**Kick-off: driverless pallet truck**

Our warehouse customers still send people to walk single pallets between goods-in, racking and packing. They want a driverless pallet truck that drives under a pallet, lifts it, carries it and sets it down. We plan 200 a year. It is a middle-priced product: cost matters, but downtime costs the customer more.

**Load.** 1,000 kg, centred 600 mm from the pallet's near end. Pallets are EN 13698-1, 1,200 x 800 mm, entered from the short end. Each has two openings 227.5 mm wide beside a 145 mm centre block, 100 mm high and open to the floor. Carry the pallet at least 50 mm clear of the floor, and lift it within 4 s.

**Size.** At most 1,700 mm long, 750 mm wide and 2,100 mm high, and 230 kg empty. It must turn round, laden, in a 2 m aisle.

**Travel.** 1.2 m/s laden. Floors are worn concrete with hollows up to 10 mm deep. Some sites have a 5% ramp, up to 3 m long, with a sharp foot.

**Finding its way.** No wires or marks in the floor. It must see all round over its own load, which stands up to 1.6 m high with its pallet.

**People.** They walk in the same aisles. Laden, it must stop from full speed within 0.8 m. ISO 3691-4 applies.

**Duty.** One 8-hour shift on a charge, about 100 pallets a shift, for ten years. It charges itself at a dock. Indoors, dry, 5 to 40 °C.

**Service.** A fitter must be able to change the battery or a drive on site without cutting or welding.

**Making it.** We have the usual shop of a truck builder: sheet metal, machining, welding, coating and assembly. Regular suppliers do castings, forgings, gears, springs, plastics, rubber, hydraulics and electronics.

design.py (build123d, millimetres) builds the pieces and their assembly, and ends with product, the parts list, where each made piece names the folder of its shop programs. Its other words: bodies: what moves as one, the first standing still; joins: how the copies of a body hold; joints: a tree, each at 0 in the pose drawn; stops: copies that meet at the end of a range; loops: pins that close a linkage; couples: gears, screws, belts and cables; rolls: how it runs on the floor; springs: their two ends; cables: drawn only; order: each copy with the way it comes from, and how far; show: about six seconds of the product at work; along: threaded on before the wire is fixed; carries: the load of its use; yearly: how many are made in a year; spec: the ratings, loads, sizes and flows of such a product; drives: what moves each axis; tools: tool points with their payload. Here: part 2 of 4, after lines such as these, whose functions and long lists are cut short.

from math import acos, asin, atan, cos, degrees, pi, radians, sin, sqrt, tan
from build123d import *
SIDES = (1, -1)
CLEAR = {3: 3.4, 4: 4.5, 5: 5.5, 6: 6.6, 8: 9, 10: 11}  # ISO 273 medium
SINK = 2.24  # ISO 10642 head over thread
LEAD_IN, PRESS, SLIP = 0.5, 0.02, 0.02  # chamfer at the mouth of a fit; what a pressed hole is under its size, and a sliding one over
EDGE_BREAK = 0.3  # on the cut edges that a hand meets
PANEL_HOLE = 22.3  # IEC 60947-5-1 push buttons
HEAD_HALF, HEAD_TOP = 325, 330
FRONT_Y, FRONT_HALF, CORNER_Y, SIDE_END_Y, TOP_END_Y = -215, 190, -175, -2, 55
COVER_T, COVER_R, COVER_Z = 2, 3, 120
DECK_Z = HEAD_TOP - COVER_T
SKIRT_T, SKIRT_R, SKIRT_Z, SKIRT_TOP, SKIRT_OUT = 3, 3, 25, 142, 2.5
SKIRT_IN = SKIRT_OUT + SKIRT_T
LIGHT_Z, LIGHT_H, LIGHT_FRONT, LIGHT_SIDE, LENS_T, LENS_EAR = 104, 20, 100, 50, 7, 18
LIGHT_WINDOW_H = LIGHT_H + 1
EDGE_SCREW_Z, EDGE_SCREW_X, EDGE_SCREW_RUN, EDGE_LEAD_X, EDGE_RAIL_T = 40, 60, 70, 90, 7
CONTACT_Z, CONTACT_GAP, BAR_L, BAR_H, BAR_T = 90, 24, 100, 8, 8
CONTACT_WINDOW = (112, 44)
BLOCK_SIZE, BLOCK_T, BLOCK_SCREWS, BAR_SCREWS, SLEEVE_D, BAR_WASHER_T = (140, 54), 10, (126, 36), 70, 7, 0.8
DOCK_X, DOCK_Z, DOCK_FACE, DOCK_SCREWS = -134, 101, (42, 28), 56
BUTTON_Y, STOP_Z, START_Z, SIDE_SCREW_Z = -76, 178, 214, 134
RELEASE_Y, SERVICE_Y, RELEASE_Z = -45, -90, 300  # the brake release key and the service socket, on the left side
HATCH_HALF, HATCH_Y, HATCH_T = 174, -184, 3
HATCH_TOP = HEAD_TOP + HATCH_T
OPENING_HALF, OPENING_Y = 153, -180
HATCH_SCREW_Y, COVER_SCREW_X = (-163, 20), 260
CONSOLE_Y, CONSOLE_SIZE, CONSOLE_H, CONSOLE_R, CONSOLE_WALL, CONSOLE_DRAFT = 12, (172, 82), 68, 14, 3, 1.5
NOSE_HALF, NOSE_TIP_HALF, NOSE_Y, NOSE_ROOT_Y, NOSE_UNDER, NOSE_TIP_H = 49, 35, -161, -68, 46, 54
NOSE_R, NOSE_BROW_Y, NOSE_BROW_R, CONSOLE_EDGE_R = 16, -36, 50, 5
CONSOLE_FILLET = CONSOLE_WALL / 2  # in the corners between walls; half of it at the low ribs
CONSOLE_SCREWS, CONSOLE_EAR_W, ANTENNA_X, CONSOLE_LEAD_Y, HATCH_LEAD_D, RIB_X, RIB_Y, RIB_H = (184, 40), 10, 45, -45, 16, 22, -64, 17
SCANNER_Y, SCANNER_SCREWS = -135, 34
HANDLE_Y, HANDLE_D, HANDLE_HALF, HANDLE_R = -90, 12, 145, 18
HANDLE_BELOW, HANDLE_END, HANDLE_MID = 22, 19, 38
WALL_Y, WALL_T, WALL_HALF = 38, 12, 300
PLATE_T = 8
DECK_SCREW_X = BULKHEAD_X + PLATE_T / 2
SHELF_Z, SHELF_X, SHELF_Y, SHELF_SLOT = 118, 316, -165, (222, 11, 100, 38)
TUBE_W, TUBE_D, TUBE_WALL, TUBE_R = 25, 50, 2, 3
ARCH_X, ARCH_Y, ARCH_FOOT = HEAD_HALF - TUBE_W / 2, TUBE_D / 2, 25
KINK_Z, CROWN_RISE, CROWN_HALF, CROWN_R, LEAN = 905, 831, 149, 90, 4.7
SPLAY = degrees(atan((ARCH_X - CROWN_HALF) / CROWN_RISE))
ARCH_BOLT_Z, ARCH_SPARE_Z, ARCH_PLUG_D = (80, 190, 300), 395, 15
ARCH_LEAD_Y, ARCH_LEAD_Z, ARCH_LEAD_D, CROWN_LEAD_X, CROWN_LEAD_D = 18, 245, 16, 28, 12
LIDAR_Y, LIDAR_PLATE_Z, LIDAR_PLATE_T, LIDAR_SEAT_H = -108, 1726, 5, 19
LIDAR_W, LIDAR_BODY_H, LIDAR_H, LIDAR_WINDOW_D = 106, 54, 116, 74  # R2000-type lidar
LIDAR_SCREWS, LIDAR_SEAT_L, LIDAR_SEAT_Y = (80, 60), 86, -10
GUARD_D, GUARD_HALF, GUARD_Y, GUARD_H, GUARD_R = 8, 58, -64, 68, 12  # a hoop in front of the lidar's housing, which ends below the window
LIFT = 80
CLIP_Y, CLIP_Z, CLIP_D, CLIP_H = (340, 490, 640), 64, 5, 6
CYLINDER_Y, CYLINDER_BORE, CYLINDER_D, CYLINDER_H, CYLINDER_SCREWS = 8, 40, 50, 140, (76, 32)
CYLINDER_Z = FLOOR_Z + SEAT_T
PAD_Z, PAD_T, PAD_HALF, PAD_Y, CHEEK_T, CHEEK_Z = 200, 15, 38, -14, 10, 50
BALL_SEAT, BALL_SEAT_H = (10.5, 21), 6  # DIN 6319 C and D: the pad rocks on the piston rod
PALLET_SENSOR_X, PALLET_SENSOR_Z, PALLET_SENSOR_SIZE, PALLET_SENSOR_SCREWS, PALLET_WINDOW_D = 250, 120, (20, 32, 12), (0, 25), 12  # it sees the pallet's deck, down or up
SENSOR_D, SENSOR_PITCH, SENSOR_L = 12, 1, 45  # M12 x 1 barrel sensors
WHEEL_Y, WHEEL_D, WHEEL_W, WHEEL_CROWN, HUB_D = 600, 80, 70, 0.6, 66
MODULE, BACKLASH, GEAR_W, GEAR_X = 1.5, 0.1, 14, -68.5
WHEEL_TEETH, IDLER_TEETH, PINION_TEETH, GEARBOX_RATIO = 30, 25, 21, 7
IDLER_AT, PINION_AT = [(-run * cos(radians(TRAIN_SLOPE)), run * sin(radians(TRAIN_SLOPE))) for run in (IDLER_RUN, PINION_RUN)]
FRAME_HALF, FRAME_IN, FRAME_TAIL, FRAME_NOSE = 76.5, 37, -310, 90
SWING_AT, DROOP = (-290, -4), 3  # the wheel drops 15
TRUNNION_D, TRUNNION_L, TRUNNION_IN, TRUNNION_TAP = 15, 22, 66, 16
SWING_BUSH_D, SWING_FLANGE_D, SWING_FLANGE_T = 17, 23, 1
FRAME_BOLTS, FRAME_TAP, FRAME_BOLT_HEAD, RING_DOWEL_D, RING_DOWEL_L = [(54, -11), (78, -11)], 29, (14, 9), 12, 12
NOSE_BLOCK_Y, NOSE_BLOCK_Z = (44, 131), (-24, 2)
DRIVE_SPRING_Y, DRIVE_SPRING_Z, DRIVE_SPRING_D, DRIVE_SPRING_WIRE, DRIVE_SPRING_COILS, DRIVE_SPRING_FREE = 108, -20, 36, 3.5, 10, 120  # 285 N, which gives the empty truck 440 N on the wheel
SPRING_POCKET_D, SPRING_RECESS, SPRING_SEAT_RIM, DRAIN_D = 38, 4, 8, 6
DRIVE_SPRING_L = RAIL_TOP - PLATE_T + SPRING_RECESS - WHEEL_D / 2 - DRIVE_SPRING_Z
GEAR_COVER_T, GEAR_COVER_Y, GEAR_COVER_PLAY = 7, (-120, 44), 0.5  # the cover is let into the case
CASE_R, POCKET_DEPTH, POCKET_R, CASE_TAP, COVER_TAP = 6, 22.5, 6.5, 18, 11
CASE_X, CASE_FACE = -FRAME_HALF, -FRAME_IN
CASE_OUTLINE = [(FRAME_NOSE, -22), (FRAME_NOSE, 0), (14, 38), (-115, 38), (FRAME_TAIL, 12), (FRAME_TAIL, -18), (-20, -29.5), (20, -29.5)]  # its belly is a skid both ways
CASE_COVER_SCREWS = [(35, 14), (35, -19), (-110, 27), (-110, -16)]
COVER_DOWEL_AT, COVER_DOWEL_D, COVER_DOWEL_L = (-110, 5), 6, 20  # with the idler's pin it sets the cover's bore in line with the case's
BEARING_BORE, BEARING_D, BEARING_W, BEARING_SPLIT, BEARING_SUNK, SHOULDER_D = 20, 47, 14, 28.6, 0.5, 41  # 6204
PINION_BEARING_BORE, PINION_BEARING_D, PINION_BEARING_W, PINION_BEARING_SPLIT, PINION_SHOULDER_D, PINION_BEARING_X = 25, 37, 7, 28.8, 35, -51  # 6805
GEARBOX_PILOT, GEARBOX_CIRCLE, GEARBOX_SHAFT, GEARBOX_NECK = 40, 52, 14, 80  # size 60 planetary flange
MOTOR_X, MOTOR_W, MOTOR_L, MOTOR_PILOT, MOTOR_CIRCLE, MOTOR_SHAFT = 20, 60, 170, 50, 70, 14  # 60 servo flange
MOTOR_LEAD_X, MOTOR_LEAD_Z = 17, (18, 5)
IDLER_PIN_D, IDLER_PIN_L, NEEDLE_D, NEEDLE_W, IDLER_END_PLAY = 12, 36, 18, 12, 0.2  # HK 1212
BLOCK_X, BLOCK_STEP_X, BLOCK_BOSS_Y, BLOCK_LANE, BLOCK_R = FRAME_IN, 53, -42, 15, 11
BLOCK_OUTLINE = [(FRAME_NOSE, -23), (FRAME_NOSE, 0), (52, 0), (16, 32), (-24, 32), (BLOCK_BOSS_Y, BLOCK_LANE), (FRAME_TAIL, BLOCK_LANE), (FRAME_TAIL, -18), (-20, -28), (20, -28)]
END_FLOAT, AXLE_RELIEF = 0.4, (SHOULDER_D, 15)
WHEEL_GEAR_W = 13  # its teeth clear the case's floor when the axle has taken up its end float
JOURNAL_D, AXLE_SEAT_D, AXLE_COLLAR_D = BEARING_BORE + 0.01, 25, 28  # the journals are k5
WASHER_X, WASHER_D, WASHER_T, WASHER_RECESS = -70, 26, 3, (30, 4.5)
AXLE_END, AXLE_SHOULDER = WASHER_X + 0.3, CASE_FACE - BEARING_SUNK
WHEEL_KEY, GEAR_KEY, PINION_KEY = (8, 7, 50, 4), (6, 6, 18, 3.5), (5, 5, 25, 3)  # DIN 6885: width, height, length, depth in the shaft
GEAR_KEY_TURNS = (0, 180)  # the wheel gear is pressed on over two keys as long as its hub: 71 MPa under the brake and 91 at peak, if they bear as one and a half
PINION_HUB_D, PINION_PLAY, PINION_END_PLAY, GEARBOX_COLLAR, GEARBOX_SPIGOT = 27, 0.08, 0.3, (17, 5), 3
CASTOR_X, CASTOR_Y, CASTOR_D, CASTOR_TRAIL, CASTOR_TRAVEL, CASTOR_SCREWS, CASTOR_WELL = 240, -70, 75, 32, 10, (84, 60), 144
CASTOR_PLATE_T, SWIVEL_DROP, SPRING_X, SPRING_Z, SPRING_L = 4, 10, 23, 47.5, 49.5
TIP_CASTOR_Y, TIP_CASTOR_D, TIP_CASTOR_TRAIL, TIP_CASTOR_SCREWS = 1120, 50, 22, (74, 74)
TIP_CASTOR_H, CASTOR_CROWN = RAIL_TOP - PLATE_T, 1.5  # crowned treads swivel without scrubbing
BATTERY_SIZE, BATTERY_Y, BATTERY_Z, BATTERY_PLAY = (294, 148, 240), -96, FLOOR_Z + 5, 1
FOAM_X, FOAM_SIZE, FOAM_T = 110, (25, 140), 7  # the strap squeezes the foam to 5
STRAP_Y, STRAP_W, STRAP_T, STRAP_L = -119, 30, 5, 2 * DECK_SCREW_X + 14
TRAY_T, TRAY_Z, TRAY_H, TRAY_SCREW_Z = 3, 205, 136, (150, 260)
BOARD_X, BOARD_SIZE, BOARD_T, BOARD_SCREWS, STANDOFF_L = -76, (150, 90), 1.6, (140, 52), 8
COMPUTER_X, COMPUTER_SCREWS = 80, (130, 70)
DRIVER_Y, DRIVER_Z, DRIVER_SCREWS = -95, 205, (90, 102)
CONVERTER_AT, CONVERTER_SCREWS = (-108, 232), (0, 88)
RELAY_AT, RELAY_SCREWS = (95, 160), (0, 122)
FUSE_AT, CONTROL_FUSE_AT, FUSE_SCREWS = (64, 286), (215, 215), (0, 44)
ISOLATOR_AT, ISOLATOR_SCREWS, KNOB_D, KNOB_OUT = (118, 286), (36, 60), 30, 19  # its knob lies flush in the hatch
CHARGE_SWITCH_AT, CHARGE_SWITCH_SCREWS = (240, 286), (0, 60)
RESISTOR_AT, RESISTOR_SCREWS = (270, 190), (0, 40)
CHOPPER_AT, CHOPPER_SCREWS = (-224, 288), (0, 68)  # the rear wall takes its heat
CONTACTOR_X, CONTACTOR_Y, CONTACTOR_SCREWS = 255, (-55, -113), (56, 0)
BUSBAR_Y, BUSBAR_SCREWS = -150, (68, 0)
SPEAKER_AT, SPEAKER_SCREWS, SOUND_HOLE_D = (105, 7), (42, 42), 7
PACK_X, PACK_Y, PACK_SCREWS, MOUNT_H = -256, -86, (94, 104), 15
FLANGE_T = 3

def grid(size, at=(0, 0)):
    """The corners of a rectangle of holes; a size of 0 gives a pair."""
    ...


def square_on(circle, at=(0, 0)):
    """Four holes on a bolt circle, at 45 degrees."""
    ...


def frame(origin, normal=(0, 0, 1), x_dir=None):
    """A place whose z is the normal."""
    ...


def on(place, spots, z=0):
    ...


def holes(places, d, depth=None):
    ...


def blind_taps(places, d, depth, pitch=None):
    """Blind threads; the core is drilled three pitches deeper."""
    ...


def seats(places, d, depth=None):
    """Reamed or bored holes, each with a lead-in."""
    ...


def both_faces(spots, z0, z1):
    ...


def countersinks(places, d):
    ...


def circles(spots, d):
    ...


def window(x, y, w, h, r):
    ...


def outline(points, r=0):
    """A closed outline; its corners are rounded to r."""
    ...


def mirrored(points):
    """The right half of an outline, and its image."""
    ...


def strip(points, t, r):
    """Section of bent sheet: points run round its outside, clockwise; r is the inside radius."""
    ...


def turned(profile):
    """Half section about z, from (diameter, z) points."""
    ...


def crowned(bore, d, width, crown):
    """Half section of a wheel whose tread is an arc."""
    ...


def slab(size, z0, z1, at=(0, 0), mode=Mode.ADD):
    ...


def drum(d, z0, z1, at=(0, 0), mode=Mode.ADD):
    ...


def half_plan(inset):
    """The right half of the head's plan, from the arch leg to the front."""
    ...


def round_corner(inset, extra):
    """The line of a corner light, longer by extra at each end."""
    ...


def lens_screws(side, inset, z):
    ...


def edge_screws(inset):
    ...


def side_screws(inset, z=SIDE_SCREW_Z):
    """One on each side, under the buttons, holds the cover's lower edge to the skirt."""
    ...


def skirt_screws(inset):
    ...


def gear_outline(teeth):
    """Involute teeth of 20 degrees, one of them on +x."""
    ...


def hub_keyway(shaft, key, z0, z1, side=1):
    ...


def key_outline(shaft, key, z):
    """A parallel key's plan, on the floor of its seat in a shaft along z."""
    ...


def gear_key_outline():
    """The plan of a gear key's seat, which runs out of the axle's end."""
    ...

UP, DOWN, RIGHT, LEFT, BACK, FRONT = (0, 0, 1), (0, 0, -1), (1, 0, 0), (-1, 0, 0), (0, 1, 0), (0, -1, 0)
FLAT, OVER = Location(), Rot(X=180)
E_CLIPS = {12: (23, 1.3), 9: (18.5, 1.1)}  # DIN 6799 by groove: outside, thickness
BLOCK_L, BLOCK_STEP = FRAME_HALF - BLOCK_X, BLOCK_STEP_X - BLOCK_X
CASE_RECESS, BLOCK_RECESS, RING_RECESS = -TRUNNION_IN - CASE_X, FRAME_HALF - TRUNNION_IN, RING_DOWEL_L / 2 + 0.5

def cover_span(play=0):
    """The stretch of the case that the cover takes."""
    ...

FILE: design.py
def make_gear_cover():  # carries the pinion's outer bearing, whose seal shuts the bore, and the end of the idler's pin
    with BuildPart() as part:
        with BuildSketch():
            add(outline(CASE_OUTLINE, CASE_R))
            add(cover_span(GEAR_COVER_PLAY), mode=Mode.INTERSECT)
        extrude(amount=GEAR_COVER_T)
        for at, d in ((PINION_AT, PINION_BEARING_D), (IDLER_AT, IDLER_PIN_D), (COVER_DOWEL_AT, COVER_DOWEL_D)):
            seats([Pos(*at, GEAR_COVER_T)], d + SLIP)
        holes([Pos(Z=GEAR_COVER_T)], *WASHER_RECESS)
        countersinks([p * OVER for p in on(FLAT, CASE_COVER_SCREWS)], 4)
    return part.part


def make_bearing_block():  # the frame's other side
    length = FRAME_NOSE - FRAME_TAIL
    with BuildPart() as part:
        extrude(outline(BLOCK_OUTLINE, BLOCK_R), BLOCK_L)
        slab((2 * length, WHEEL_D), BLOCK_STEP, BLOCK_L, (0, BLOCK_LANE + WHEEL_D / 2), Mode.SUBTRACT)  # lane of the pull rod and the tip cables
        slab((length, WHEEL_D), 0, BLOCK_STEP, (BLOCK_BOSS_Y - length / 2, 0), Mode.SUBTRACT)  # room for gearbox and motor
        seats([OVER], BEARING_D + SLIP, BEARING_W + END_FLOAT)  # this bearing floats
        holes([OVER], *AXLE_RELIEF)
        seats([Pos(*SWING_AT, BLOCK_L)], TRUNNION_D + SLIP, BLOCK_RECESS)
        holes(on(FLAT, [SWING_AT]), 5)
        seats([p * OVER for p in on(FLAT, FRAME_BOLTS)], RING_DOWEL_D + SLIP, RING_RECESS)
        holes(on(FLAT, FRAME_BOLTS), CLEAR[8])
        holes(on(FLAT, FRAME_BOLTS, BLOCK_L), *FRAME_BOLT_HEAD)
    return part.part


def make_nose_block():  # x is the truck's; its two holes are reamed through, so that the frame's sides stand in line
    (y0, y1), (z0, z1) = NOSE_BLOCK_Y, NOSE_BLOCK_Z
    with BuildPart() as part:
        slab((2 * FRAME_IN, y1 - y0), z0, z1, (0, (y0 + y1) / 2))
        holes([Pos(0, DRIVE_SPRING_Y, z1)], SPRING_POCKET_D, z1 - DRIVE_SPRING_Z)
        holes([Pos(0, DRIVE_SPRING_Y)], DRAIN_D)
        seats([frame((s * FRAME_IN, y, z), (s, 0, 0)) for s in SIDES for y, z in FRAME_BOLTS], RING_DOWEL_D - PRESS, FRAME_IN + 1)
    return part.part


def make_trunnion():
    with BuildPart() as part:
        drum(TRUNNION_D, 0, TRUNNION_L)
        chamfer(edges().sort_by(Axis.Z)[0], LEAD_IN)
        countersinks([Pos(Z=TRUNNION_L)], 5)
    return part.part


def make_drive_spring():
    return make_ring(DRIVE_SPRING_D - 2 * DRIVE_SPRING_WIRE, DRIVE_SPRING_D, DRIVE_SPRING_L)


AXLE_TIP = BLOCK_X + BEARING_W
AXLE_PROFILE = [(JOURNAL_D - 1, AXLE_END), (JOURNAL_D, AXLE_END + 0.5), (JOURNAL_D, AXLE_SHOULDER), (AXLE_COLLAR_D - 1, AXLE_SHOULDER), (AXLE_COLLAR_D, AXLE_SHOULDER + 0.5), (AXLE_COLLAR_D, -WHEEL_W / 2),
                (AXLE_SEAT_D, -WHEEL_W / 2), (AXLE_SEAT_D, BLOCK_X - 0.5), (AXLE_SEAT_D - 1, BLOCK_X), (JOURNAL_D, BLOCK_X), (JOURNAL_D, AXLE_TIP - 0.5), (JOURNAL_D - 1, AXLE_TIP)]
AXLE_TAP = 10


def make_axle():
    with BuildPart() as part:
        revolve(turned([(0, AXLE_END), *AXLE_PROFILE, (0, AXLE_TIP)]), Axis.Z)
        extrude(key_outline(AXLE_SEAT_D, WHEEL_KEY, 0), WHEEL_KEY[1], mode=Mode.SUBTRACT)
        for turn in GEAR_KEY_TURNS:
            extrude(Rot(Z=turn) * gear_key_outline(), GEAR_KEY[1], mode=Mode.SUBTRACT)
        blind_taps([Pos(Z=AXLE_END)], 4, AXLE_TAP)
    return part.part


HUB_BORE, HUB_BOSS_D = AXLE_SEAT_D + SLIP, AXLE_COLLAR_D  # the boss bears on the bearing's inner ring only; the keyway runs right through it


def make_wheel_hub():
    half = WHEEL_W / 2
    with BuildPart() as part:
        revolve(turned([(HUB_BORE, 0.5 - half), (HUB_BORE + 1, -half), (HUB_D, -half), (HUB_D, half), (HUB_BOSS_D, half), (HUB_BOSS_D, BLOCK_X), (HUB_BORE + 1, BLOCK_X), (HUB_BORE, BLOCK_X - 0.5)]), Axis.Z)
        hub_keyway(AXLE_SEAT_D, WHEEL_KEY, -half, BLOCK_X)
    return part.part


def make_tyre():
    with BuildPart() as part:
        revolve(crowned(HUB_D, WHEEL_D, WHEEL_W, WHEEL_CROWN), Axis.Z)
    return part.part


COVER_FACE_Z = CASE_X + GEAR_COVER_T - GEAR_X
WHEEL_GEAR_HUB_D, WHEEL_GEAR_BORE, WHEEL_GEAR_Z = 28, JOURNAL_D - PRESS, (WASHER_X - GEAR_X, AXLE_SHOULDER - BEARING_W - GEAR_X)
IDLER_HUB_D, IDLER_Z = 25, (COVER_FACE_Z + IDLER_END_PLAY, CASE_X + POCKET_DEPTH - IDLER_END_PLAY - GEAR_X)
PINION_JOURNAL_D, PINION_BORE = PINION_BEARING_BORE + 0.01, GEARBOX_SHAFT + PINION_PLAY  # the journals are k5
PINION_SHOULDERS = (COVER_FACE_Z, PINION_BEARING_X - GEAR_X)
PINION_Z = (COVER_FACE_Z - PINION_BEARING_W, CASE_FACE - GEARBOX_COLLAR[1] - PINION_END_PLAY - GEAR_X)  # it floats between the case's shoulder and the gearbox's collar


def make_wheel_gear():
    with BuildPart() as part:
        extrude(gear_outline(WHEEL_TEETH), WHEEL_GEAR_W, dir=UP)
        drum(WHEEL_GEAR_HUB_D, *WHEEL_GEAR_Z)
        seats(both_faces([(0, 0)], *WHEEL_GEAR_Z), WHEEL_GEAR_BORE)
        for side in SIDES:
            hub_keyway(BEARING_BORE, GEAR_KEY, *WHEEL_GEAR_Z, side)
    return part.part


def make_idler():
    with BuildPart() as part:
        extrude(gear_outline(IDLER_TEETH), GEAR_W, dir=UP)
        drum(IDLER_HUB_D, *IDLER_Z)
        seats(both_faces([(0, 0)], *IDLER_Z), NEEDLE_D - PRESS)  # N6
    return part.part


def make_pinion():
    with BuildPart() as part:
        drum(PINION_JOURNAL_D, *PINION_Z)
        chamfer(edges().filter_by(GeomType.CIRCLE), LEAD_IN)
        drum(PINION_HUB_D, *PINION_SHOULDERS)
        extrude(gear_outline(PINION_TEETH), GEAR_W, dir=UP)
        seats(both_faces([(0, 0)], *PINION_Z), PINION_BORE)
        hub_keyway(GEARBOX_SHAFT, PINION_KEY, *PINION_Z)
    return part.part


def make_end_washer():
    with BuildPart() as part:
        drum(WASHER_D, 0, WASHER_T)
        countersinks([Pos(Z=WASHER_T)], 4)
    return part.part


# ---- Covers


def broken_foot(blank):
    """A bent strip, with its lower edges broken."""
    with BuildPart() as part:
        add(blank)
        chamfer(faces().sort_by(Axis.Z)[0].edges(), EDGE_BREAK)
    return part.part


def skirt_blank():
    front = frame((0, FRONT_Y + SKIRT_OUT, 0), FRONT)
    with BuildPart() as part:
        extrude(Pos(Z=SKIRT_Z) * strip(mirrored(half_plan(SKIRT_OUT)), SKIRT_T, SKIRT_R), SKIRT_TOP - SKIRT_Z, dir=UP)
        light = Pos(Z=LIGHT_Z) * outline(round_corner(-2, 0) + round_corner(12, 0)[::-1])
        for cut in (light, mirror(light, Plane.YZ, mode=Mode.PRIVATE)):
            extrude(cut, LIGHT_WINDOW_H / 2, both=True, mode=Mode.SUBTRACT)
        with BuildSketch(Plane(front)):
            with Locations((0, CONTACT_Z)):
                RectangleRounded(*CONTACT_WINDOW, 4)
            with Locations((DOCK_X, DOCK_Z)):
                RectangleRounded(DOCK_FACE[0] + 1, DOCK_FACE[1] + 1, 2)
        extrude(amount=-SKIRT_T, mode=Mode.SUBTRACT)
        holes(skirt_screws(SKIRT_OUT), CLEAR[6], SKIRT_T)
        holes(side_screws(SKIRT_OUT), 5, SKIRT_T)
        holes(edge_screws(SKIRT_OUT), CLEAR[4], SKIRT_T)
        holes(on(front, [(EDGE_LEAD_X, EDGE_SCREW_Z)]), 8, SKIRT_T)
        holes([p for s in SIDES for p in lens_screws(s, SKIRT_OUT, LIGHT_Z)] + on(front, grid((DOCK_SCREWS, 0), (DOCK_X, DOCK_Z))), 3, SKIRT_T)
        holes(on(front, grid(BLOCK_SCREWS, (0, CONTACT_Z))), CLEAR[4], SKIRT_T)
    return part.part


def make_skirt():
    return broken_foot(skirt_blank())


def make_lens():  # turned over, it serves the other corner
    body = strip(round_corner(SKIRT_IN, LENS_EAR), LENS_T, 1)
    with BuildPart() as part:
        extrude(body, LIGHT_H / 2, both=True)
        extrude(strip(round_corner(SKIRT_OUT, -3), SKIRT_T + 4, 1), LIGHT_H / 2, both=True)
        holes(lens_screws(1, SKIRT_IN, 0), CLEAR[3], LENS_T)
    return part.part


BAR_HOLES = grid((BAR_SCREWS, CONTACT_GAP))


def make_contact_block():
    with BuildPart() as part:
        with BuildSketch():
            RectangleRounded(*BLOCK_SIZE, 4)
        extrude(amount=BLOCK_T)
        holes(on(FLAT, grid(BLOCK_SCREWS)), 4)
        holes(on(FLAT, BAR_HOLES), SLEEVE_D + 0.2)  # sleeves carry the current and the screws' clamp
    return part.part


def make_contact_bar():
    with BuildPart() as part:
        slab((BAR_L, BAR_H), 0, BAR_T)
        holes(on(FLAT, grid((BAR_SCREWS, 0))), 4)
    return part.part


def cover_band_blank():
    with BuildPart() as part:
        extrude(strip(mirrored(half_plan(0)), COVER_T, COVER_R), DECK_Z - COVER_Z, dir=UP)
        holes([frame((HEAD_HALF, BUTTON_Y, z - COVER_Z), RIGHT) for z in (STOP_Z, START_Z)], PANEL_HOLE, COVER_T)
        holes([frame((-HEAD_HALF, y, RELEASE_Z - COVER_Z), LEFT) for y in (RELEASE_Y, SERVICE_Y)], PANEL_HOLE, COVER_T)
        holes(side_screws(0, SIDE_SCREW_Z - COVER_Z), CLEAR[5], COVER_T)
    return part.part


def make_cover_band():
    return broken_foot(cover_band_blank())


CONSOLE_HOLES = grid(CONSOLE_SCREWS, (0, CONSOLE_Y))
HATCH_SCREWS = [(s * DECK_SCREW_X, y) for s in SIDES for y in HATCH_SCREW_Y]
COVER_SCREWS = [(s * COVER_SCREW_X, WALL_Y + WALL_T / 2) for s in SIDES]


def make_cover_top():
    with BuildPart() as part:
        with BuildSketch():
            add(outline(mirrored([(WALL_HALF - 1, TOP_END_Y), (WALL_HALF - 1, SIDE_END_Y)] + half_plan(0))))
            fillet(vertices().filter_by_position(Axis.Y, FRONT_Y - 1, SIDE_END_Y - 1), COVER_R + COVER_T)
            fillet(vertices().group_by(Axis.Y)[-1], 3)
            window(0, (OPENING_Y + WALL_Y) / 2, 2 * OPENING_HALF, WALL_Y - OPENING_Y, 2)
            window(0, STRAP_Y, STRAP_L + 4, STRAP_W + 4, 5)  # the battery strap and its screws lift straight out
            circles(HATCH_SCREWS + COVER_SCREWS, CLEAR[5])
        extrude(amount=COVER_T)
    return part.part


def make_hatch():
    with BuildPart() as part:
        with BuildSketch():
            add(outline(mirrored([(HATCH_HALF, TOP_END_Y), (HATCH_HALF, HATCH_Y)]), 6))
            circles(HATCH_SCREWS, CLEAR[5])
            circles(grid((SCANNER_SCREWS,) * 2, (0, SCANNER_Y)), CLEAR[4])
            circles([(0, SCANNER_Y), (0, CONSOLE_LEAD_Y)], HATCH_LEAD_D)
            circles([(ISOLATOR_AT[0], WALL_Y - KNOB_OUT)], KNOB_D + 2)
            circles(grid((2 * HANDLE_HALF, 0), (0, HANDLE_Y)), HANDLE_D + 0.3)
        extrude(amount=HATCH_T)
        holes(on(FLAT, grid((2 * ANTENNA_X, 0), (0, CONSOLE_Y))), 6)
        holes(on(FLAT, CONSOLE_HOLES), 3)
    return part.part


HANDLE_PATH = [(-HANDLE_HALF, -HANDLE_BELOW), (-HANDLE_HALF, HANDLE_END), (0, HANDLE_MID), (HANDLE_HALF, HANDLE_END), (HANDLE_HALF, -HANDLE_BELOW)]
GUARD_PATH = [(-GUARD_HALF, 0), (-GUARD_HALF, GUARD_H), (GUARD_HALF, GUARD_H), (GUARD_HALF, 0)]


def bent_rod(path, d, r):
    with BuildPart() as part:
        with BuildLine(Plane.XZ):
            FilletPolyline(*path, radius=r)
        with BuildSketch(Plane((path[0][0], 0, path[0][1]))):
            Circle(d / 2)
        sweep()
    return part.part


def make_handle():
    return bent_rod(HANDLE_PATH, HANDLE_D, HANDLE_R)


CONSOLE_RIM = [(NOSE_Y - 20, NOSE_UNDER), (NOSE_ROOT_Y - 12, NOSE_UNDER), (NOSE_ROOT_Y, 0)]  # y and z of the visor's lower edge
CONSOLE_FRONT, CONSOLE_BACK = CONSOLE_Y - CONSOLE_SIZE[1] / 2, CONSOLE_Y + CONSOLE_SIZE[1] / 2


def console_form(inset):
    """A box with a nose, down to the hatch: the console's outside, or set in by its wall, its inside."""
    half, nose, top, front = CONSOLE_SIZE[0] / 2 - inset, NOSE_HALF - inset, CONSOLE_H - inset, CONSOLE_FRONT + inset
    with BuildPart() as part:
        with BuildSketch():
            add(outline(mirrored([(NOSE_TIP_HALF - inset, NOSE_Y + inset), (nose, NOSE_ROOT_Y - 20), (nose, front), (half, front), (half, CONSOLE_BACK - inset)])))
            fillet([v for v in vertices() if v.Y < front - 1], NOSE_R - inset)
            fillet([v for v in vertices() if abs(v.X) > half - 1], CONSOLE_R - inset)
            fillet([v for v in vertices() if abs(v.X) < nose + 1 and abs(v.Y - front) < 1], CONSOLE_FILLET + inset)
        extrude(amount=CONSOLE_H + 1, taper=CONSOLE_DRAFT)
        with BuildSketch(Plane.YZ):
            add(outline([(CONSOLE_BACK, 0), (CONSOLE_BACK, top), (NOSE_BROW_Y, top), (NOSE_Y, NOSE_TIP_H - inset), (NOSE_Y, 0)]))
            fillet(vertices().filter_by_position(Axis.X, NOSE_BROW_Y - 1, NOSE_BROW_Y + 1), NOSE_BROW_R - inset)
        extrude(amount=CONSOLE_SIZE[0], both=True, mode=Mode.INTERSECT)
        fillet([edge for edge in edges() if edge.bounding_box().min.Z > NOSE_UNDER and abs((edge % 0.5).Z) < 0.5], CONSOLE_EDGE_R - inset)
    return part.part


def console_room():
    """The inside, less three ribs: one shuts the room behind the lidar, two carry a blow on the stop button"""
    rib_z = CONSOLE_H - RIB_H
    with BuildPart() as room:
        add(console_form(CONSOLE_WALL))
        extrude(Plane.YZ * outline([(RIB_Y + y, z) for y, z in mirrored([(0.6, 0), (1.25, CONSOLE_H)])]), NOSE_HALF, both=True, mode=Mode.SUBTRACT)
        fillet([edge for edge in edges().filter_by_position(Axis.Y, RIB_Y - 2, RIB_Y + 2) if edge.center().Z > 1], CONSOLE_FILLET)
        for s in SIDES:
            section = outline([(s * RIB_X + x, z) for x, z in mirrored([(0.7, rib_z), (1, CONSOLE_H)])])
            extrude(Plane.XZ.offset(-RIB_Y) * section, 2 * CONSOLE_SIZE[1], dir=BACK, mode=Mode.SUBTRACT)
        fillet([edge for edge in edges() if abs(abs(edge.center().X) - RIB_X) < 1.1 and edge.center().Z > rib_z + 1], CONSOLE_FILLET / 2)
    return room.part


def make_console():
    with BuildPart() as part:
        with BuildSketch():  # ears for the screws
            with Locations(*grid((0, CONSOLE_SCREWS[1]), (0, CONSOLE_Y))):
                SlotCenterToCenter(CONSOLE_SCREWS[0], CONSOLE_EAR_W)
        extrude(amount=CONSOLE_WALL, taper=CONSOLE_DRAFT)
        fillet(edges().group_by(Axis.Z)[-1], 1)
        add(console_form(0))
        fillet([edge for edge in edges() if 0.1 < edge.center().Z < CONSOLE_WALL + 0.1 and abs(abs(edge.center().X) - CONSOLE_SIZE[0] / 2) < 0.5], CONSOLE_FILLET)
        add(console_room(), mode=Mode.SUBTRACT)
        extrude(Plane.YZ * outline([*CONSOLE_RIM, (CONSOLE_RIM[0][0], 0)]), CONSOLE_SIZE[0], both=True, mode=Mode.SUBTRACT)  # the nose is a visor over the obstacle lidar
        holes(on(FLAT, CONSOLE_HOLES), CLEAR[3], CONSOLE_WALL)
        holes([Pos(0, CONSOLE_Y, CONSOLE_H)], PANEL_HOLE, CONSOLE_WALL)
    return part.part


TRAY_SCREWS = [(s * DECK_SCREW_X, z - TRAY_Z) for s in SIDES for z in TRAY_SCREW_Z]
STANDOFF_D, CLINCH_D, BOARD_HOLE_D = 4.2, 5.4, 3.2
BOARD_HOLES = grid(BOARD_SCREWS) + grid((0, BOARD_SCREWS[1]))


def make_electrical_tray():
    with BuildPart() as part:
        with BuildSketch():
            RectangleRounded(2 * DECK_SCREW_X + 20, TRAY_H, 5)
            circles(TRAY_SCREWS, CLEAR[5])
        extrude(amount=TRAY_T)
        holes(on(Pos(BOARD_X, 0), BOARD_HOLES), STANDOFF_D)
        holes(on(FLAT, grid(COMPUTER_SCREWS, (COMPUTER_X, 0))), CLINCH_D)
    return part.part


# The board's sockets, by edge: where each stands along it
BOARD_EDGES = {BACK: {"supply": -56, "upper_switch": -41, "lower_switch": -26, "navigation": -10, "battery": 6, "relay": 38, "right_driver": 54},
               FRONT: {"dock": -56, "left_light": -42, "left_lamp": -30, "left_heel": -2, "right_heel": 14, "right_lamp": 42, "right_light": 54},
               LEFT: {"left_driver": 0, "pump": 15}, RIGHT: {"computer": 0}}


def make_io_board():
    with BuildPart() as part:
        with BuildSketch():
            Rectangle(*BOARD_SIZE)
            circles(BOARD_HOLES, BOARD_HOLE_D)
        extrude(amount=BOARD_T)
    return part.part


def make_battery_strap():
    with BuildPart() as part:
        with BuildSketch():
            RectangleRounded(STRAP_L, STRAP_W, 5)
            circles(grid((2 * DECK_SCREW_X, 0)), CLEAR[5])
        extrude(amount=STRAP_T)
    return part.part


# ---- Arch


def tube_section():
    with BuildSketch() as sketch:
        RectangleRounded(TUBE_W, TUBE_D, TUBE_R)
        RectangleRounded(TUBE_W - 2 * TUBE_WALL, TUBE_D - 2 * TUBE_WALL, TUBE_R - TUBE_WALL, mode=Mode.SUBTRACT)
    return sketch.sketch


def crown_way(side):
    """The way the crown leaves the top of a leg."""
    return -side * sin(radians(SPLAY)), -cos(radians(SPLAY)) * sin(radians(LEAN)), cos(radians(SPLAY)) * cos(radians(LEAN))


def arch_leg(side):
    wall = lambda s, z, y=0: frame((s * TUBE_W / 2, y, z - ARCH_FOOT), (s, 0, 0))
    with BuildPart() as part:
        extrude(tube_section(), KINK_Z)
        split(bisect_by=Plane((0, 0, KINK_Z - ARCH_FOOT), z_dir=crown_way(side)), keep=Keep.BOTTOM)
        holes([wall(side, z) for z in (*ARCH_BOLT_Z, ARCH_SPARE_Z)], ARCH_PLUG_D, TUBE_WALL + 1)  # for the key, and to thread the cable
        holes([wall(-side, z) for z in ARCH_BOLT_Z], CLEAR[8], TUBE_WALL + 1)
        holes([wall(-side, ARCH_LEAD_Z, ARCH_LEAD_Y - ARCH_Y)], ARCH_LEAD_D, TUBE_WALL + 1)
    return part.part


def make_right_arch_leg():
    return arch_leg(1)


def make_left_arch_leg():
    return arch_leg(-1)


CROWN_PATH = [(-ARCH_X, 0), (-CROWN_HALF, CROWN_RISE), (CROWN_HALF, CROWN_RISE), (ARCH_X, 0)]
CROWN_LEADS = [frame((s * CROWN_LEAD_X, TUBE_D / 2, CROWN_RISE), BACK) for s in SIDES]


def make_crown():
    start = Plane((-ARCH_X, 0, 0), x_dir=(cos(radians(SPLAY)), 0, -sin(radians(SPLAY))), z_dir=(sin(radians(SPLAY)), 0, cos(radians(SPLAY))))
    with BuildPart() as part:
        with BuildLine(Plane.XZ) as path:
            FilletPolyline(*CROWN_PATH, radius=CROWN_R)
        sweep(start * tube_section(), path.wire())
        holes(CROWN_LEADS, CROWN_LEAD_D, TUBE_WALL + 1)
    return part.part


LIDAR_HOLES = grid(LIDAR_SCREWS, (0, LIDAR_SEAT_Y))


def make_lidar_plate():
    crown = ARCH_Y - TUBE_D / 2 / cos(radians(LEAN)) - (LIDAR_PLATE_Z + LIDAR_PLATE_T - KINK_Z) * tan(radians(LEAN)) - LIDAR_Y  # the crown's front face
    with BuildPart() as part:
        with BuildSketch():
            add(outline(mirrored([(GUARD_HALF + 10, crown), (GUARD_HALF + 10, GUARD_Y - 11)])))
            fillet(vertices().filter_by_position(Axis.Y, -LIDAR_W, 15), 5)
            circles(LIDAR_HOLES, CLEAR[5])
            circles(grid((2 * GUARD_HALF, 0), (0, GUARD_Y)), GUARD_D + 0.3)
        extrude(amount=LIDAR_PLATE_T)
    return part.part


def make_lidar_guard():
    return bent_rod(GUARD_PATH, GUARD_D, GUARD_R)


SEAT_RELIEF = (60, 56, 8, 4)


def make_lidar_seat():
    with BuildPart() as part:
        with BuildSketch():
            RectangleRounded(LIDAR_W, LIDAR_SEAT_L, 6)
        extrude(amount=LIDAR_SEAT_H)
        with BuildSketch(Plane.XY.offset(LIDAR_SEAT_H)):  # the lidar bears on the rim only
            RectangleRounded(*SEAT_RELIEF[:3])
        extrude(amount=-SEAT_RELIEF[3], mode=Mode.SUBTRACT)
        holes(on(FLAT, grid(LIDAR_SCREWS)), CLEAR[5])
    return part.part


# ---- Bought: fasteners and machine elements

CAP_HEADS = {3: 5.5, 4: 7, 5: 8.5, 6: 10, 8: 13, 10: 16}  # ISO 4762
BUTTON_HEADS = {3: 5.7, 4: 7.6, 5: 9.5, 6: 10.5, 8: 14, 10: 17.5}  # ISO 7380

def screw(d, length, head, key):
    """The head is given as (diameter, z) points, from the shank to its top."""
    with BuildPart() as part:
        revolve(turned([(0, -length), (d, -length), *head, (0, head[-1][1])]), Axis.Z)
        with BuildSketch(Plane.XY.offset(head[-1][1])):
            RegularPolygon(key / 2, 6, major_radius=False)
        extrude(amount=-0.35 * d, mode=Mode.SUBTRACT)
    return part.part


def make_cap_screw(d, length):
    return screw(d, length, [(d, 0), (CAP_HEADS[d], 0), (CAP_HEADS[d], 0.9 * d), (0.9 * CAP_HEADS[d], d)], 0.8 * d)


def make_button_screw(d, length):
    head = BUTTON_HEADS[d]
    return screw(d, length, [(d, 0), (head, 0), (head, 0.08 * d), (0.8 * head, 0.35 * d), (0.8 * d, 0.55 * d)], 0.6 * d)


def make_sunk_screw(d, length):
    return screw(d, length, [(d, (1 - SINK) * d / 2), (SINK * d, 0)], 0.6 * d)


def make_ring(bore, d, length):
    with BuildPart() as part:
        drum(d, 0, length)
        holes([FLAT], bore)
    return part.part


def make_swing_bush():
    bore, d = TRUNNION_D + 0.03, SWING_BUSH_D + 2 * PRESS
    with BuildPart() as part:
        revolve(turned([(bore, -PLATE_T), (d, -PLATE_T), (d, 0), (SWING_FLANGE_D, 0), (SWING_FLANGE_D, SWING_FLANGE_T), (bore, SWING_FLANGE_T)]), Axis.Z)
    return part.part


def make_dowel(d, length):
    with BuildPart() as part:
        drum(d, 0, length)
        chamfer(edges().filter_by(GeomType.CIRCLE), d / 10)
    return part.part


def make_nut(d, flats, height):
    with BuildPart() as part:
        with BuildSketch():
            RegularPolygon(flats / 2, 6, major_radius=False)
            circles([(0, 0)], d)
        extrude(amount=height)
    return part.part


def make_e_clip(groove):
    with BuildPart() as part:
        add(make_ring(groove, *E_CLIPS[groove]))
        slab((2 * groove, 0.85 * groove), 0, E_CLIPS[groove][1], (groove, 0), Mode.SUBTRACT)
    return part.part


def make_key(shaft, key):
    with BuildPart() as part:
        extrude(key_outline(shaft, key, 0), key[1])
    return part.part


def make_gear_key():  # form AB: square at the axle's end
    with BuildPart() as part:
        extrude(gear_key_outline(), GEAR_KEY[1])
        split(bisect_by=Plane.XY.offset(AXLE_END))
    return part.part


def make_clinch_nut():
    with BuildPart() as part:
        revolve(turned([(4, -0.9), (CLINCH_D, -0.9), (CLINCH_D, 0), (7.9, 0), (7.9, 2), (4, 2)]), Axis.Z)
    return part.part


def make_plug(d, bore=0, wall=TUBE_WALL):
    """A push-in plug, or with a bore a grommet; z = 0 is the wall's outer face."""
    with BuildPart() as part:
        revolve(turned([(bore, -wall - 1.5), (d - 0.5, -wall - 1.5), (d + 0.7, -wall - 0.1), (d, -wall - 0.1), (d, 0), (d + 3, 0), (d + 2, 1.2), (bore, 1.2)]), Axis.Z)
    return part.part


def make_cable_clip():
    with BuildPart() as part:
        slab((6, 13), 0, CLIP_H)
        slab((6, 10), 0.9, CLIP_H - 0.9, mode=Mode.SUBTRACT)
        revolve(turned([(0, 0), (CLIP_D, 0), (CLIP_D, -PLATE_T - 0.1), (CLIP_D + 0.7, -PLATE_T - 0.1), (CLIP_D - 0.5, -PLATE_T - 1.5), (0, -PLATE_T - 1.5)]), Axis.Z)
    return part.part


def make_edging(size, r, t):
    """Lines a window in a plate; z = 0 is the face that its lip lies on."""
    with BuildPart() as part:
        for grow, amount in ((2, 1), (0, -t)):
            with BuildSketch():
                RectangleRounded(size[0] + 2 * grow, size[1] + 2 * grow, r + grow)
                window(0, 0, size[0] - 2, size[1] - 2, r - 1)
            extrude(amount=amount)
    return part.part


def make_foam():
    with BuildPart() as part:
        slab(FOAM_SIZE, 0, FOAM_T)
    return part.part


def make_tube_cap():
    with BuildPart() as part:
        with BuildSketch():
            RectangleRounded(TUBE_W, TUBE_D, TUBE_R)
        extrude(amount=-3)
        with BuildSketch():
            RectangleRounded(TUBE_W - 2 * TUBE_WALL, TUBE_D - 2 * TUBE_WALL, TUBE_R - TUBE_WALL)
        extrude(amount=12)
        holes([FLAT], 4)  # drain
    return part.part


# ---- Bought: drive. The gearbox's z runs against its output, from its flange; the motor's z is its shaft, from its flange.

GEARBOX_L, GEARBOX_SHAFT_L, MOTOR_SHAFT_L, INPUT_D = MOTOR_X + MOTOR_W / 2 - CASE_FACE, 35, 30, 36
CLAMP_Y, CLAMP_Z, CLAMP_SEAT = 11.5, 14, 5
CLAMP_SCREW = frame((CLAMP_SEAT, CLAMP_Y, CLAMP_Z), RIGHT)
GEARBOX_BEND = MOTOR_X - CASE_FACE
GEARBOX_INPUT = frame((-GEARBOX_NECK, 0, GEARBOX_BEND), RIGHT)
PINION_KEY_Z = -GEARBOX_SHAFT_L + 2 + PINION_KEY[2] / 2


def make_gearbox():
    with BuildPart() as part:
        with BuildSketch():
            RectangleRounded(MOTOR_W, MOTOR_W, 6)
        extrude(amount=GEARBOX_L)
        with BuildSketch(Plane(GEARBOX_INPUT)):
            Circle(MOTOR_W / 2 - 2)
        extrude(amount=GEARBOX_NECK)
        with BuildSketch(Plane(GEARBOX_INPUT)):
            RectangleRounded(MOTOR_W, MOTOR_W, 4)
        extrude(amount=22)
        drum(GEARBOX_PILOT, -GEARBOX_SPIGOT, 0)
        drum(GEARBOX_COLLAR[0] + 0.1, -GEARBOX_SPIGOT, GEARBOX_BEND + 12, mode=Mode.SUBTRACT)
        holes([GEARBOX_INPUT], INPUT_D - 7.9, GEARBOX_NECK - 9)
        holes([GEARBOX_INPUT], INPUT_D + 4, MOTOR_SHAFT_L - 5.9)
        holes([frame((CLAMP_Z - GEARBOX_NECK, MOTOR_W / 2, GEARBOX_BEND + CLAMP_Y), BACK)], 9, MOTOR_W / 2)  # reaches the clamp screw
        holes([GEARBOX_INPUT], MOTOR_PILOT, 4)
        holes(on(GEARBOX_INPUT, square_on(MOTOR_CIRCLE)), 4, 12)
        holes(on(FLAT, square_on(GEARBOX_CIRCLE)), 5, 12)
    return part.part


def make_gearbox_output():
    with BuildPart() as part:
        drum(GEARBOX_COLLAR[0], -GEARBOX_COLLAR[1], GEARBOX_BEND + 11.9)
        drum(GEARBOX_SHAFT, -GEARBOX_SHAFT_L, 0)
        extrude(key_outline(GEARBOX_SHAFT, PINION_KEY, PINION_KEY_Z), PINION_KEY[1])
    return part.part


def make_gearbox_input():
    with BuildPart() as part:
        drum(INPUT_D, 5, MOTOR_SHAFT_L - 6)
        drum(INPUT_D - 8, 5, GEARBOX_NECK - 9.1)
        drum(MOTOR_SHAFT, 5, MOTOR_SHAFT_L + 2, mode=Mode.SUBTRACT)
        slab((1, INPUT_D), 5, MOTOR_SHAFT_L, (0, INPUT_D / 2), Mode.SUBTRACT)  # clamping hub
        holes([CLAMP_SCREW], 4, 20)
        holes([CLAMP_SCREW], CLEAR[4], CLAMP_SEAT)
        holes([CLAMP_SCREW * Pos(Z=10)], 7.5, 10)
    return part.part


MOTOR_FLANGE, MOTOR_PLUG_L = 7, 12


def make_motor():
    with BuildPart() as part:
        with BuildSketch():
            RectangleRounded(MOTOR_W, MOTOR_W, 4)
        extrude(amount=-MOTOR_L)
        for at in grid((MOTOR_W, MOTOR_W)):  # reliefs for the flange screws
            slab((21, 21), -MOTOR_L, -MOTOR_FLANGE, at, Mode.SUBTRACT)
        drum(MOTOR_PILOT, 0, 3)
        for z, d in zip(MOTOR_LEAD_Z, (12, 10)):  # plugs: windings with brake, and encoder
            drum(d, -MOTOR_L - MOTOR_PLUG_L, -MOTOR_L + 22, (z, MOTOR_LEAD_X))
        drum(MOTOR_SHAFT + 0.1, -MOTOR_L + 14, 3, mode=Mode.SUBTRACT)
        drum(31, -80, -18, mode=Mode.SUBTRACT)
        holes(on(FLAT, square_on(MOTOR_CIRCLE)), CLEAR[4], MOTOR_FLANGE)
    return part.part


def make_motor_rotor():
    with BuildPart() as part:
        drum(MOTOR_SHAFT, -MOTOR_L + 14.1, MOTOR_SHAFT_L)
        drum(30, -79.9, -18.1)
    return part.part


# ---- Bought: castors, about the swivel axis on the floor


def castor_plate(size, screws, d, top):
    t = CASTOR_PLATE_T
    with BuildPart() as part:
        with BuildSketch(Plane.XY.offset(top)):
            RectangleRounded(*size, 9)
            circles(grid(screws), CLEAR[d])
        extrude(amount=-t)
        drum(60, top - SWIVEL_DROP, top - t)  # swivel bearing
        drum(16, top - t - 12, top - t)
        drum(26, top - t - 15, top - t - 12)
    return part.part


def swivel_head(top):
    drum(60, top - 9, top - 0.05)
    drum(16.1, top - 9, top, mode=Mode.SUBTRACT)
    drum(27, top - 9, top - 5.95, mode=Mode.SUBTRACT)


def castor_wheel(d, width, bore):
    with BuildPart() as part:
        revolve(crowned(bore + 0.1, d, width, CASTOR_CROWN), Axis.Z)
    return part.part


def make_castor_wheel():
    return castor_wheel(CASTOR_D, 28, 12)


def make_tip_castor_wheel():
    return castor_wheel(TIP_CASTOR_D, 18, 10)


def make_castor_plate():
    return castor_plate((104, 82), CASTOR_SCREWS, 8, SHELF_Z)


def make_castor_yoke():
    top, low = SHELF_Z - SWIVEL_DROP, CASTOR_D / 2 - 10
    with BuildPart() as part:
        slab((2 * SPRING_X + 18, 20), SPRING_Z + SPRING_L, top - 0.05, (0, CASTOR_TRAIL))
        swivel_head(top)
        for at in grid((2 * SPRING_X, 0), (0, CASTOR_TRAIL)):  # guide posts, with a stop at each end of the travel
            drum(10, SPRING_Z + CASTOR_TRAVEL, SPRING_Z + SPRING_L, at)
            drum(8, low, SPRING_Z + CASTOR_TRAVEL, at)
            drum(14, low - 5, low, at)
    return part.part


def make_castor_axle():
    with BuildPart() as part:
        with Locations(frame((0, CASTOR_TRAIL, CASTOR_D / 2), RIGHT)):
            Cylinder(6, 2 * SPRING_X)
        for at in grid((2 * SPRING_X, 0), (0, CASTOR_TRAIL)):
            drum(17.8, CASTOR_D / 2 - 10, SPRING_Z, at)
            drum(8.1, 0, SPRING_Z, at, Mode.SUBTRACT)
    return part.part


def make_tip_castor_plate():
    return castor_plate((92, 92), TIP_CASTOR_SCREWS, 6, TIP_CASTOR_H)


def make_tip_castor_yoke():
    top, axle = TIP_CASTOR_H - SWIVEL_DROP, TIP_CASTOR_D / 2
    with BuildPart() as part:
        extrude(Plane.YZ * outline([(-22, top - 8), (28, top - 8), (TIP_CASTOR_TRAIL + 10, axle - 8), (TIP_CASTOR_TRAIL - 10, axle - 8)]), 6.9, both=True)
        swivel_head(top)
        drum(27, top - 9.5, top - 8, mode=Mode.SUBTRACT)
        with Locations(frame((0, TIP_CASTOR_TRAIL, axle), RIGHT)):
            Cylinder(5, 52)
        with Locations(*[frame((s * 26.1, TIP_CASTOR_TRAIL, axle), RIGHT) for s in SIDES]):
            Cylinder(9, 2)
    return part.part


# ---- Bought: lift

PISTON_Z, PISTON_H, CYLINDER_FLANGE, PORT_Z, PORT_X = 14, 22, 12, 28, -72
PISTON_TOP, FERRULE_D, FERRULE_L = PAD_Z - BALL_SEAT_H - CYLINDER_Z, 13, 22


def make_cylinder():
    with BuildPart() as part:
        with BuildSketch():
            RectangleRounded(CYLINDER_SCREWS[0] + 20, CYLINDER_D + 2, 5)
            circles(grid(CYLINDER_SCREWS), CLEAR[8])
        extrude(amount=CYLINDER_FLANGE)
        drum(CYLINDER_D, 0, CYLINDER_H)
        with Locations(frame((-CYLINDER_D / 2 - 6, 0, PORT_Z), LEFT)):  # G1/4 port with its hose-burst valve
            Cylinder(9, 2 * (-PORT_X - FERRULE_L - CYLINDER_D / 2 - 6))
        with Locations(frame((PORT_X + FERRULE_L / 2, 0, PORT_Z), LEFT)):
            Cylinder(FERRULE_D / 2, FERRULE_L)
        drum(CYLINDER_BORE, PISTON_Z, PISTON_Z + PISTON_H + LIFT, mode=Mode.SUBTRACT)
        drum(25.1, PISTON_Z, CYLINDER_H, mode=Mode.SUBTRACT)
    return part.part


def make_piston_rod():
    with BuildPart() as part:
        drum(CYLINDER_BORE - 0.1, PISTON_Z, PISTON_Z + PISTON_H)
        drum(25, PISTON_Z, PISTON_TOP)
        holes([Pos(Z=PISTON_TOP)], 10, 20)
    return part.part


def foot(screws, d, t=FLANGE_T, least=(16, 16)):
    """A bought unit's mounting flange."""
    with BuildSketch() as sketch:
        RectangleRounded(max(screws[0] + 2.5 * d, least[0]), max(screws[1] + 2.5 * d, least[1]), 3)
        circles(grid(screws), CLEAR[d])
    extrude(sketch.sketch, t)


PACK_BLOCK, PACK_MOTOR_Y, PACK_H, PACK_RELAY, PACK_PORT_Z = (74, 130, 38), -30, 156, (40, 30), 22
PACK_ELBOW = (34, 104)  # where the hose leaves its ferrule


def make_power_pack():
    with BuildPart() as part:
        foot(PACK_SCREWS, 6, 4)
        slab(PACK_BLOCK[:2], 0, PACK_BLOCK[2])  # valve block
        drum(72, PACK_BLOCK[2], PACK_H - 16, (0, PACK_MOTOR_Y))  # motor
        slab(PACK_RELAY, PACK_H - 16, PACK_H, (0, PACK_MOTOR_Y))  # its relay
        with BuildSketch(Plane.XY.offset(PACK_BLOCK[2])):  # tank
            with Locations((0, 37)):
                RectangleRounded(72, 54, 10)
        extrude(amount=100)
        drum(20, PACK_BLOCK[2] + 100, PACK_BLOCK[2] + 112, (0, 37))  # filler
        with Locations(frame((0, PACK_BLOCK[1] / 2, PACK_PORT_Z), BACK)):  # G1/4 port with its elbow
            Cylinder(8, PACK_ELBOW[1] - PACK_BLOCK[1] / 2 + 8, align=(Align.CENTER, Align.CENTER, Align.MIN))
        with Locations(frame((PACK_ELBOW[0] / 2, PACK_ELBOW[1], PACK_PORT_Z), RIGHT)):
            Cylinder(FERRULE_D / 2, PACK_ELBOW[0])
    return part.part


def make_rubber_mount():
    with BuildPart() as part:
        drum(18, 0, MOUNT_H)
        drum(6, -PLATE_T, 0)
        holes([Pos(Z=MOUNT_H)], 6, 8)
    return part.part


# ---- Bought: electrics. z = 0 is the face that a unit is mounted by.

BATTERY_BOXES, BATTERY_BOX_H = ((120, 44, 44), (-20, -54, 22), (-124, 52, 30)), 20  # x, y and width: supply, data, hand charger
DRIVER_SIZE, CONVERTER_SIZE, RELAY_SIZE, COMPUTER_SIZE, CHOPPER_SIZE = (120, 90, 32), (70, 78, 30), (90, 110, 32), (118, 90, 28), (100, 56, 40)
FUSE_SIZE, ISOLATOR_SIZE, BUSBAR_SIZE, CHARGE_SWITCH_SIZE, RESISTOR_SIZE = (38, 30, 28), (50, 48, 38), (56, 26, 30), (50, 48, 38), (28, 28, 15)
CONTACTOR_D, CONTACTOR_H, SHROUD = 42, 56, (16, 36, 14)
PLUG_W, PLUG_L, SPEAKER_H, DOCK_H = 9, 5, 26, 16


def sockets(size, way, z, **along):
    """Keyed sockets on one side of a unit: each place is the mouth, its normal the way the cable leaves."""
    x, y = (way[k] * (size[k] / 2 + PLUG_L) for k in (0, 1))
    return {name: frame((x + abs(way[1]) * at, y + abs(way[0]) * at, z), way) for name, at in along.items()}


def lid_sockets(z, **spots):
    return {name: Pos(*at, z + PLUG_L) for name, at in spots.items()}


def box_sockets(box, way, **along):
    x, y, width = BATTERY_BOXES[box]
    return {name: Pos(x, y) * place for name, place in sockets((width, 28), way, BATTERY_SIZE[2] + 8, **along).items()}


BATTERY_PLUGS = box_sockets(0, FRONT, plus=0) | box_sockets(0, RIGHT, minus=0) | box_sockets(1, LEFT, data=0) | box_sockets(2, RIGHT, charge=0)
DRIVER_PLUGS = (sockets(DRIVER_SIZE, RIGHT, 18, motor=-11, encoder=11) | sockets(DRIVER_SIZE, LEFT, 18, bus=0) | sockets(DRIVER_SIZE, FRONT, 18, link=25)
                | lid_sockets(DRIVER_SIZE[2], supply=(-50, 0), safe=(50, -25), release=(15, -25)))
CHOPPER_PLUGS = lid_sockets(CHOPPER_SIZE[2], link=(42, 0))
CONVERTER_PLUGS = sockets(CONVERTER_SIZE, BACK, 20, supply=26, output=-14)
RELAY_PLUGS = (sockets(RELAY_SIZE, RIGHT, 18, coil_1=-10, coil_2=0, side_stop=10, start=20)
               | lid_sockets(RELAY_SIZE[2], left_driver=(-25, 45), release=(-15, 45), top_stop=(-5, 45), field=(5, 45), supply=(28, 45))
               | lid_sockets(RELAY_SIZE[2], edge=(20, -48), left_tip=(20, -38), right_tip=(20, -6), charge=(20, 4), right_driver=(20, 15)))
COMPUTER_PLUGS = sockets(COMPUTER_SIZE, LEFT, 10, supply=0) | sockets(COMPUTER_SIZE, BACK, 12, left_antenna=-46, right_antenna=-34, speaker=22, network=44)
FUSE_PLUGS = lid_sockets(FUSE_SIZE[2], battery=(-6, 0)) | sockets(FUSE_SIZE, FRONT, 16, load=12)
CONTROL_FUSE_PLUGS = sockets(FUSE_SIZE, BACK, 16, battery=-12) | sockets(FUSE_SIZE, LEFT, 16, load=10) | lid_sockets(FUSE_SIZE[2], minus=(-8, 0), precharge=(8, 0))
ISOLATOR_PLUGS = sockets(ISOLATOR_SIZE, FRONT, 16, fuse=0) | sockets(ISOLATOR_SIZE, RIGHT, 30, drives=-12, charge=12) | sockets(ISOLATOR_SIZE, RIGHT, 16, converter=-12)
CHARGE_SWITCH_PLUGS = sockets(CHARGE_SWITCH_SIZE, LEFT, 16, battery=12) | lid_sockets(CHARGE_SWITCH_SIZE[2], bar=(-10, 12), coil=(14, 12))
RESISTOR_PLUGS = lid_sockets(RESISTOR_SIZE[2], feed=(0, 7), load=(0, -7))
BUSBAR_PLUGS = (lid_sockets(BUSBAR_SIZE[2], plus=(22, -4), minus=(0, 0), right=(-22, 5), charge=(-11, -7), converter=(22, 7))
                | sockets(BUSBAR_SIZE, FRONT, 20, pump=-22) | sockets(BUSBAR_SIZE, LEFT, 20, left=-8.5) | sockets(BUSBAR_SIZE, RIGHT, 20, precharge=8.5))
CONTACTOR_PLUGS = lid_sockets(CONTACTOR_H - SHROUD[2], coil=(-14, 0)) | lid_sockets(CONTACTOR_H, feed=(0, 9), load=(0, -9))
PALLET_SENSOR_PLUGS = sockets(PALLET_SENSOR_SIZE, BACK, 6, lead=0)


def plugs(places):
    with Locations(*places.values()):
        Box(PLUG_W, PLUG_W, PLUG_L + 1, align=(Align.CENTER, Align.CENTER, Align.MAX))


def make_battery():
    with BuildPart() as part:
        slab(BATTERY_SIZE[:2], 0, BATTERY_SIZE[2])
        fillet(edges().filter_by(Axis.Z), 6)
        for x, y, width in BATTERY_BOXES:
            slab((width, 28), BATTERY_SIZE[2], BATTERY_SIZE[2] + BATTERY_BOX_H, (x, y))
        plugs(BATTERY_PLUGS)
        add(Pos(Z=BATTERY_SIZE[2] - 1) * bent_rod([(-55, 0), (-55, 29), (55, 29), (55, 0)], 8, 12))  # carrying handle, over its centre of mass
    return part.part


def boxed(screws, size, places):
    with BuildPart() as part:
        foot(screws, 4)
        slab(size[:2], 0, size[2])
        plugs(places)
    return part.part


def make_converter():
    return boxed(CONVERTER_SCREWS, CONVERTER_SIZE, CONVERTER_PLUGS)


def make_safety_relay():
    return boxed(RELAY_SCREWS, RELAY_SIZE, RELAY_PLUGS)


def make_fuse_holder():
    return boxed(FUSE_SCREWS, FUSE_SIZE, FUSE_PLUGS)


def make_control_fuse():
    return boxed(FUSE_SCREWS, FUSE_SIZE, CONTROL_FUSE_PLUGS)


def make_charge_switch():
    return boxed(CHARGE_SWITCH_SCREWS, CHARGE_SWITCH_SIZE, CHARGE_SWITCH_PLUGS)


def make_precharge_resistor():
    return boxed(RESISTOR_SCREWS, RESISTOR_SIZE, RESISTOR_PLUGS)


def make_brake_chopper():
    return boxed(CHOPPER_SCREWS, CHOPPER_SIZE, CHOPPER_PLUGS)


def make_distribution_block():
    return boxed(BUSBAR_SCREWS, BUSBAR_SIZE, BUSBAR_PLUGS)


def make_servo_driver():
    return boxed(DRIVER_SCREWS, DRIVER_SIZE, DRIVER_PLUGS)


def make_computer():
    with BuildPart() as part:
        add(boxed(COMPUTER_SCREWS, COMPUTER_SIZE, COMPUTER_PLUGS))
        for k in range(-4, 5):  # cooling ribs
            slab((6, COMPUTER_SIZE[1]), COMPUTER_SIZE[2] - 4, COMPUTER_SIZE[2], (12 * k, 0), Mode.SUBTRACT)
    return part.part


def make_isolator():
    with BuildPart() as part:
        add(boxed(ISOLATOR_SCREWS, ISOLATOR_SIZE, ISOLATOR_PLUGS))
        with Locations(frame((0, HATCH_TOP - ISOLATOR_AT[1], KNOB_OUT), BACK)):  # the knob, with a hollow on each side of its grip
            drum(16, -30, -11)
            drum(KNOB_D, -11, 0)
            drum(KNOB_D - 3, -9, 0, mode=Mode.SUBTRACT)
            slab((KNOB_D - 2, 5), -9, 0)
    return part.part


def make_contactor():
    with BuildPart() as part:
        foot(CONTACTOR_SCREWS, 4)
        drum(CONTACTOR_D, 0, CONTACTOR_H - SHROUD[2])
        slab(SHROUD[:2], CONTACTOR_H - SHROUD[2], CONTACTOR_H)  # shrouded main terminals
        plugs(CONTACTOR_PLUGS)
    return part.part


def make_speaker():
    with BuildPart() as part:
        foot(SPEAKER_SCREWS, 4)
        revolve(turned([(0, 10), (38, 0), (44, 0), (44, 6), (30, 16), (30, SPEAKER_H), (0, SPEAKER_H)]), Axis.Z)
    return part.part


def make_barrel_sensor():
    with BuildPart() as part:
        drum(SENSOR_D, -SENSOR_L, 0)
    return part.part


def make_pallet_sensor():  # its lens looks through the plate that it is mounted on
    with BuildPart() as part:
        slab(PALLET_SENSOR_SIZE[:2], 0, PALLET_SENSOR_SIZE[2])
        plugs(PALLET_SENSOR_PLUGS)
        holes(on(FLAT, grid(PALLET_SENSOR_SCREWS)), CLEAR[3])
    return part.part


BUTTON_L = 36


def make_button_body():
    with BuildPart() as part:
        revolve(turned([(0, -BUTTON_L), (22, -BUTTON_L), (22, 0), (28, 0), (27, 3), (0, 3)]), Axis.Z)
    return part.part


def make_service_socket():  # with its cap on
    with BuildPart() as part:
        add(make_button_body())
        drum(25, 3, 9)
        fillet(edges().group_by(Axis.Z)[-1], 2)
    return part.part


def make_mushroom():
    with BuildPart() as part:
        revolve(turned([(0, 3), (18, 3), (18, 8), (33, 9), (33, 14), (24, 17), (0, 18)]), Axis.Z)
    return part.part


def make_antenna():
    with BuildPart() as part:
        revolve(turned([(0, -8), (6, -8), (6, 0), (11, 0), (8, 52), (0, 53)]), Axis.Z)
    return part.part


LIDAR_PLUGS = [frame((s * CROWN_LEAD_X, LIDAR_W / 2 + 34, 22), BACK) for s in SIDES]
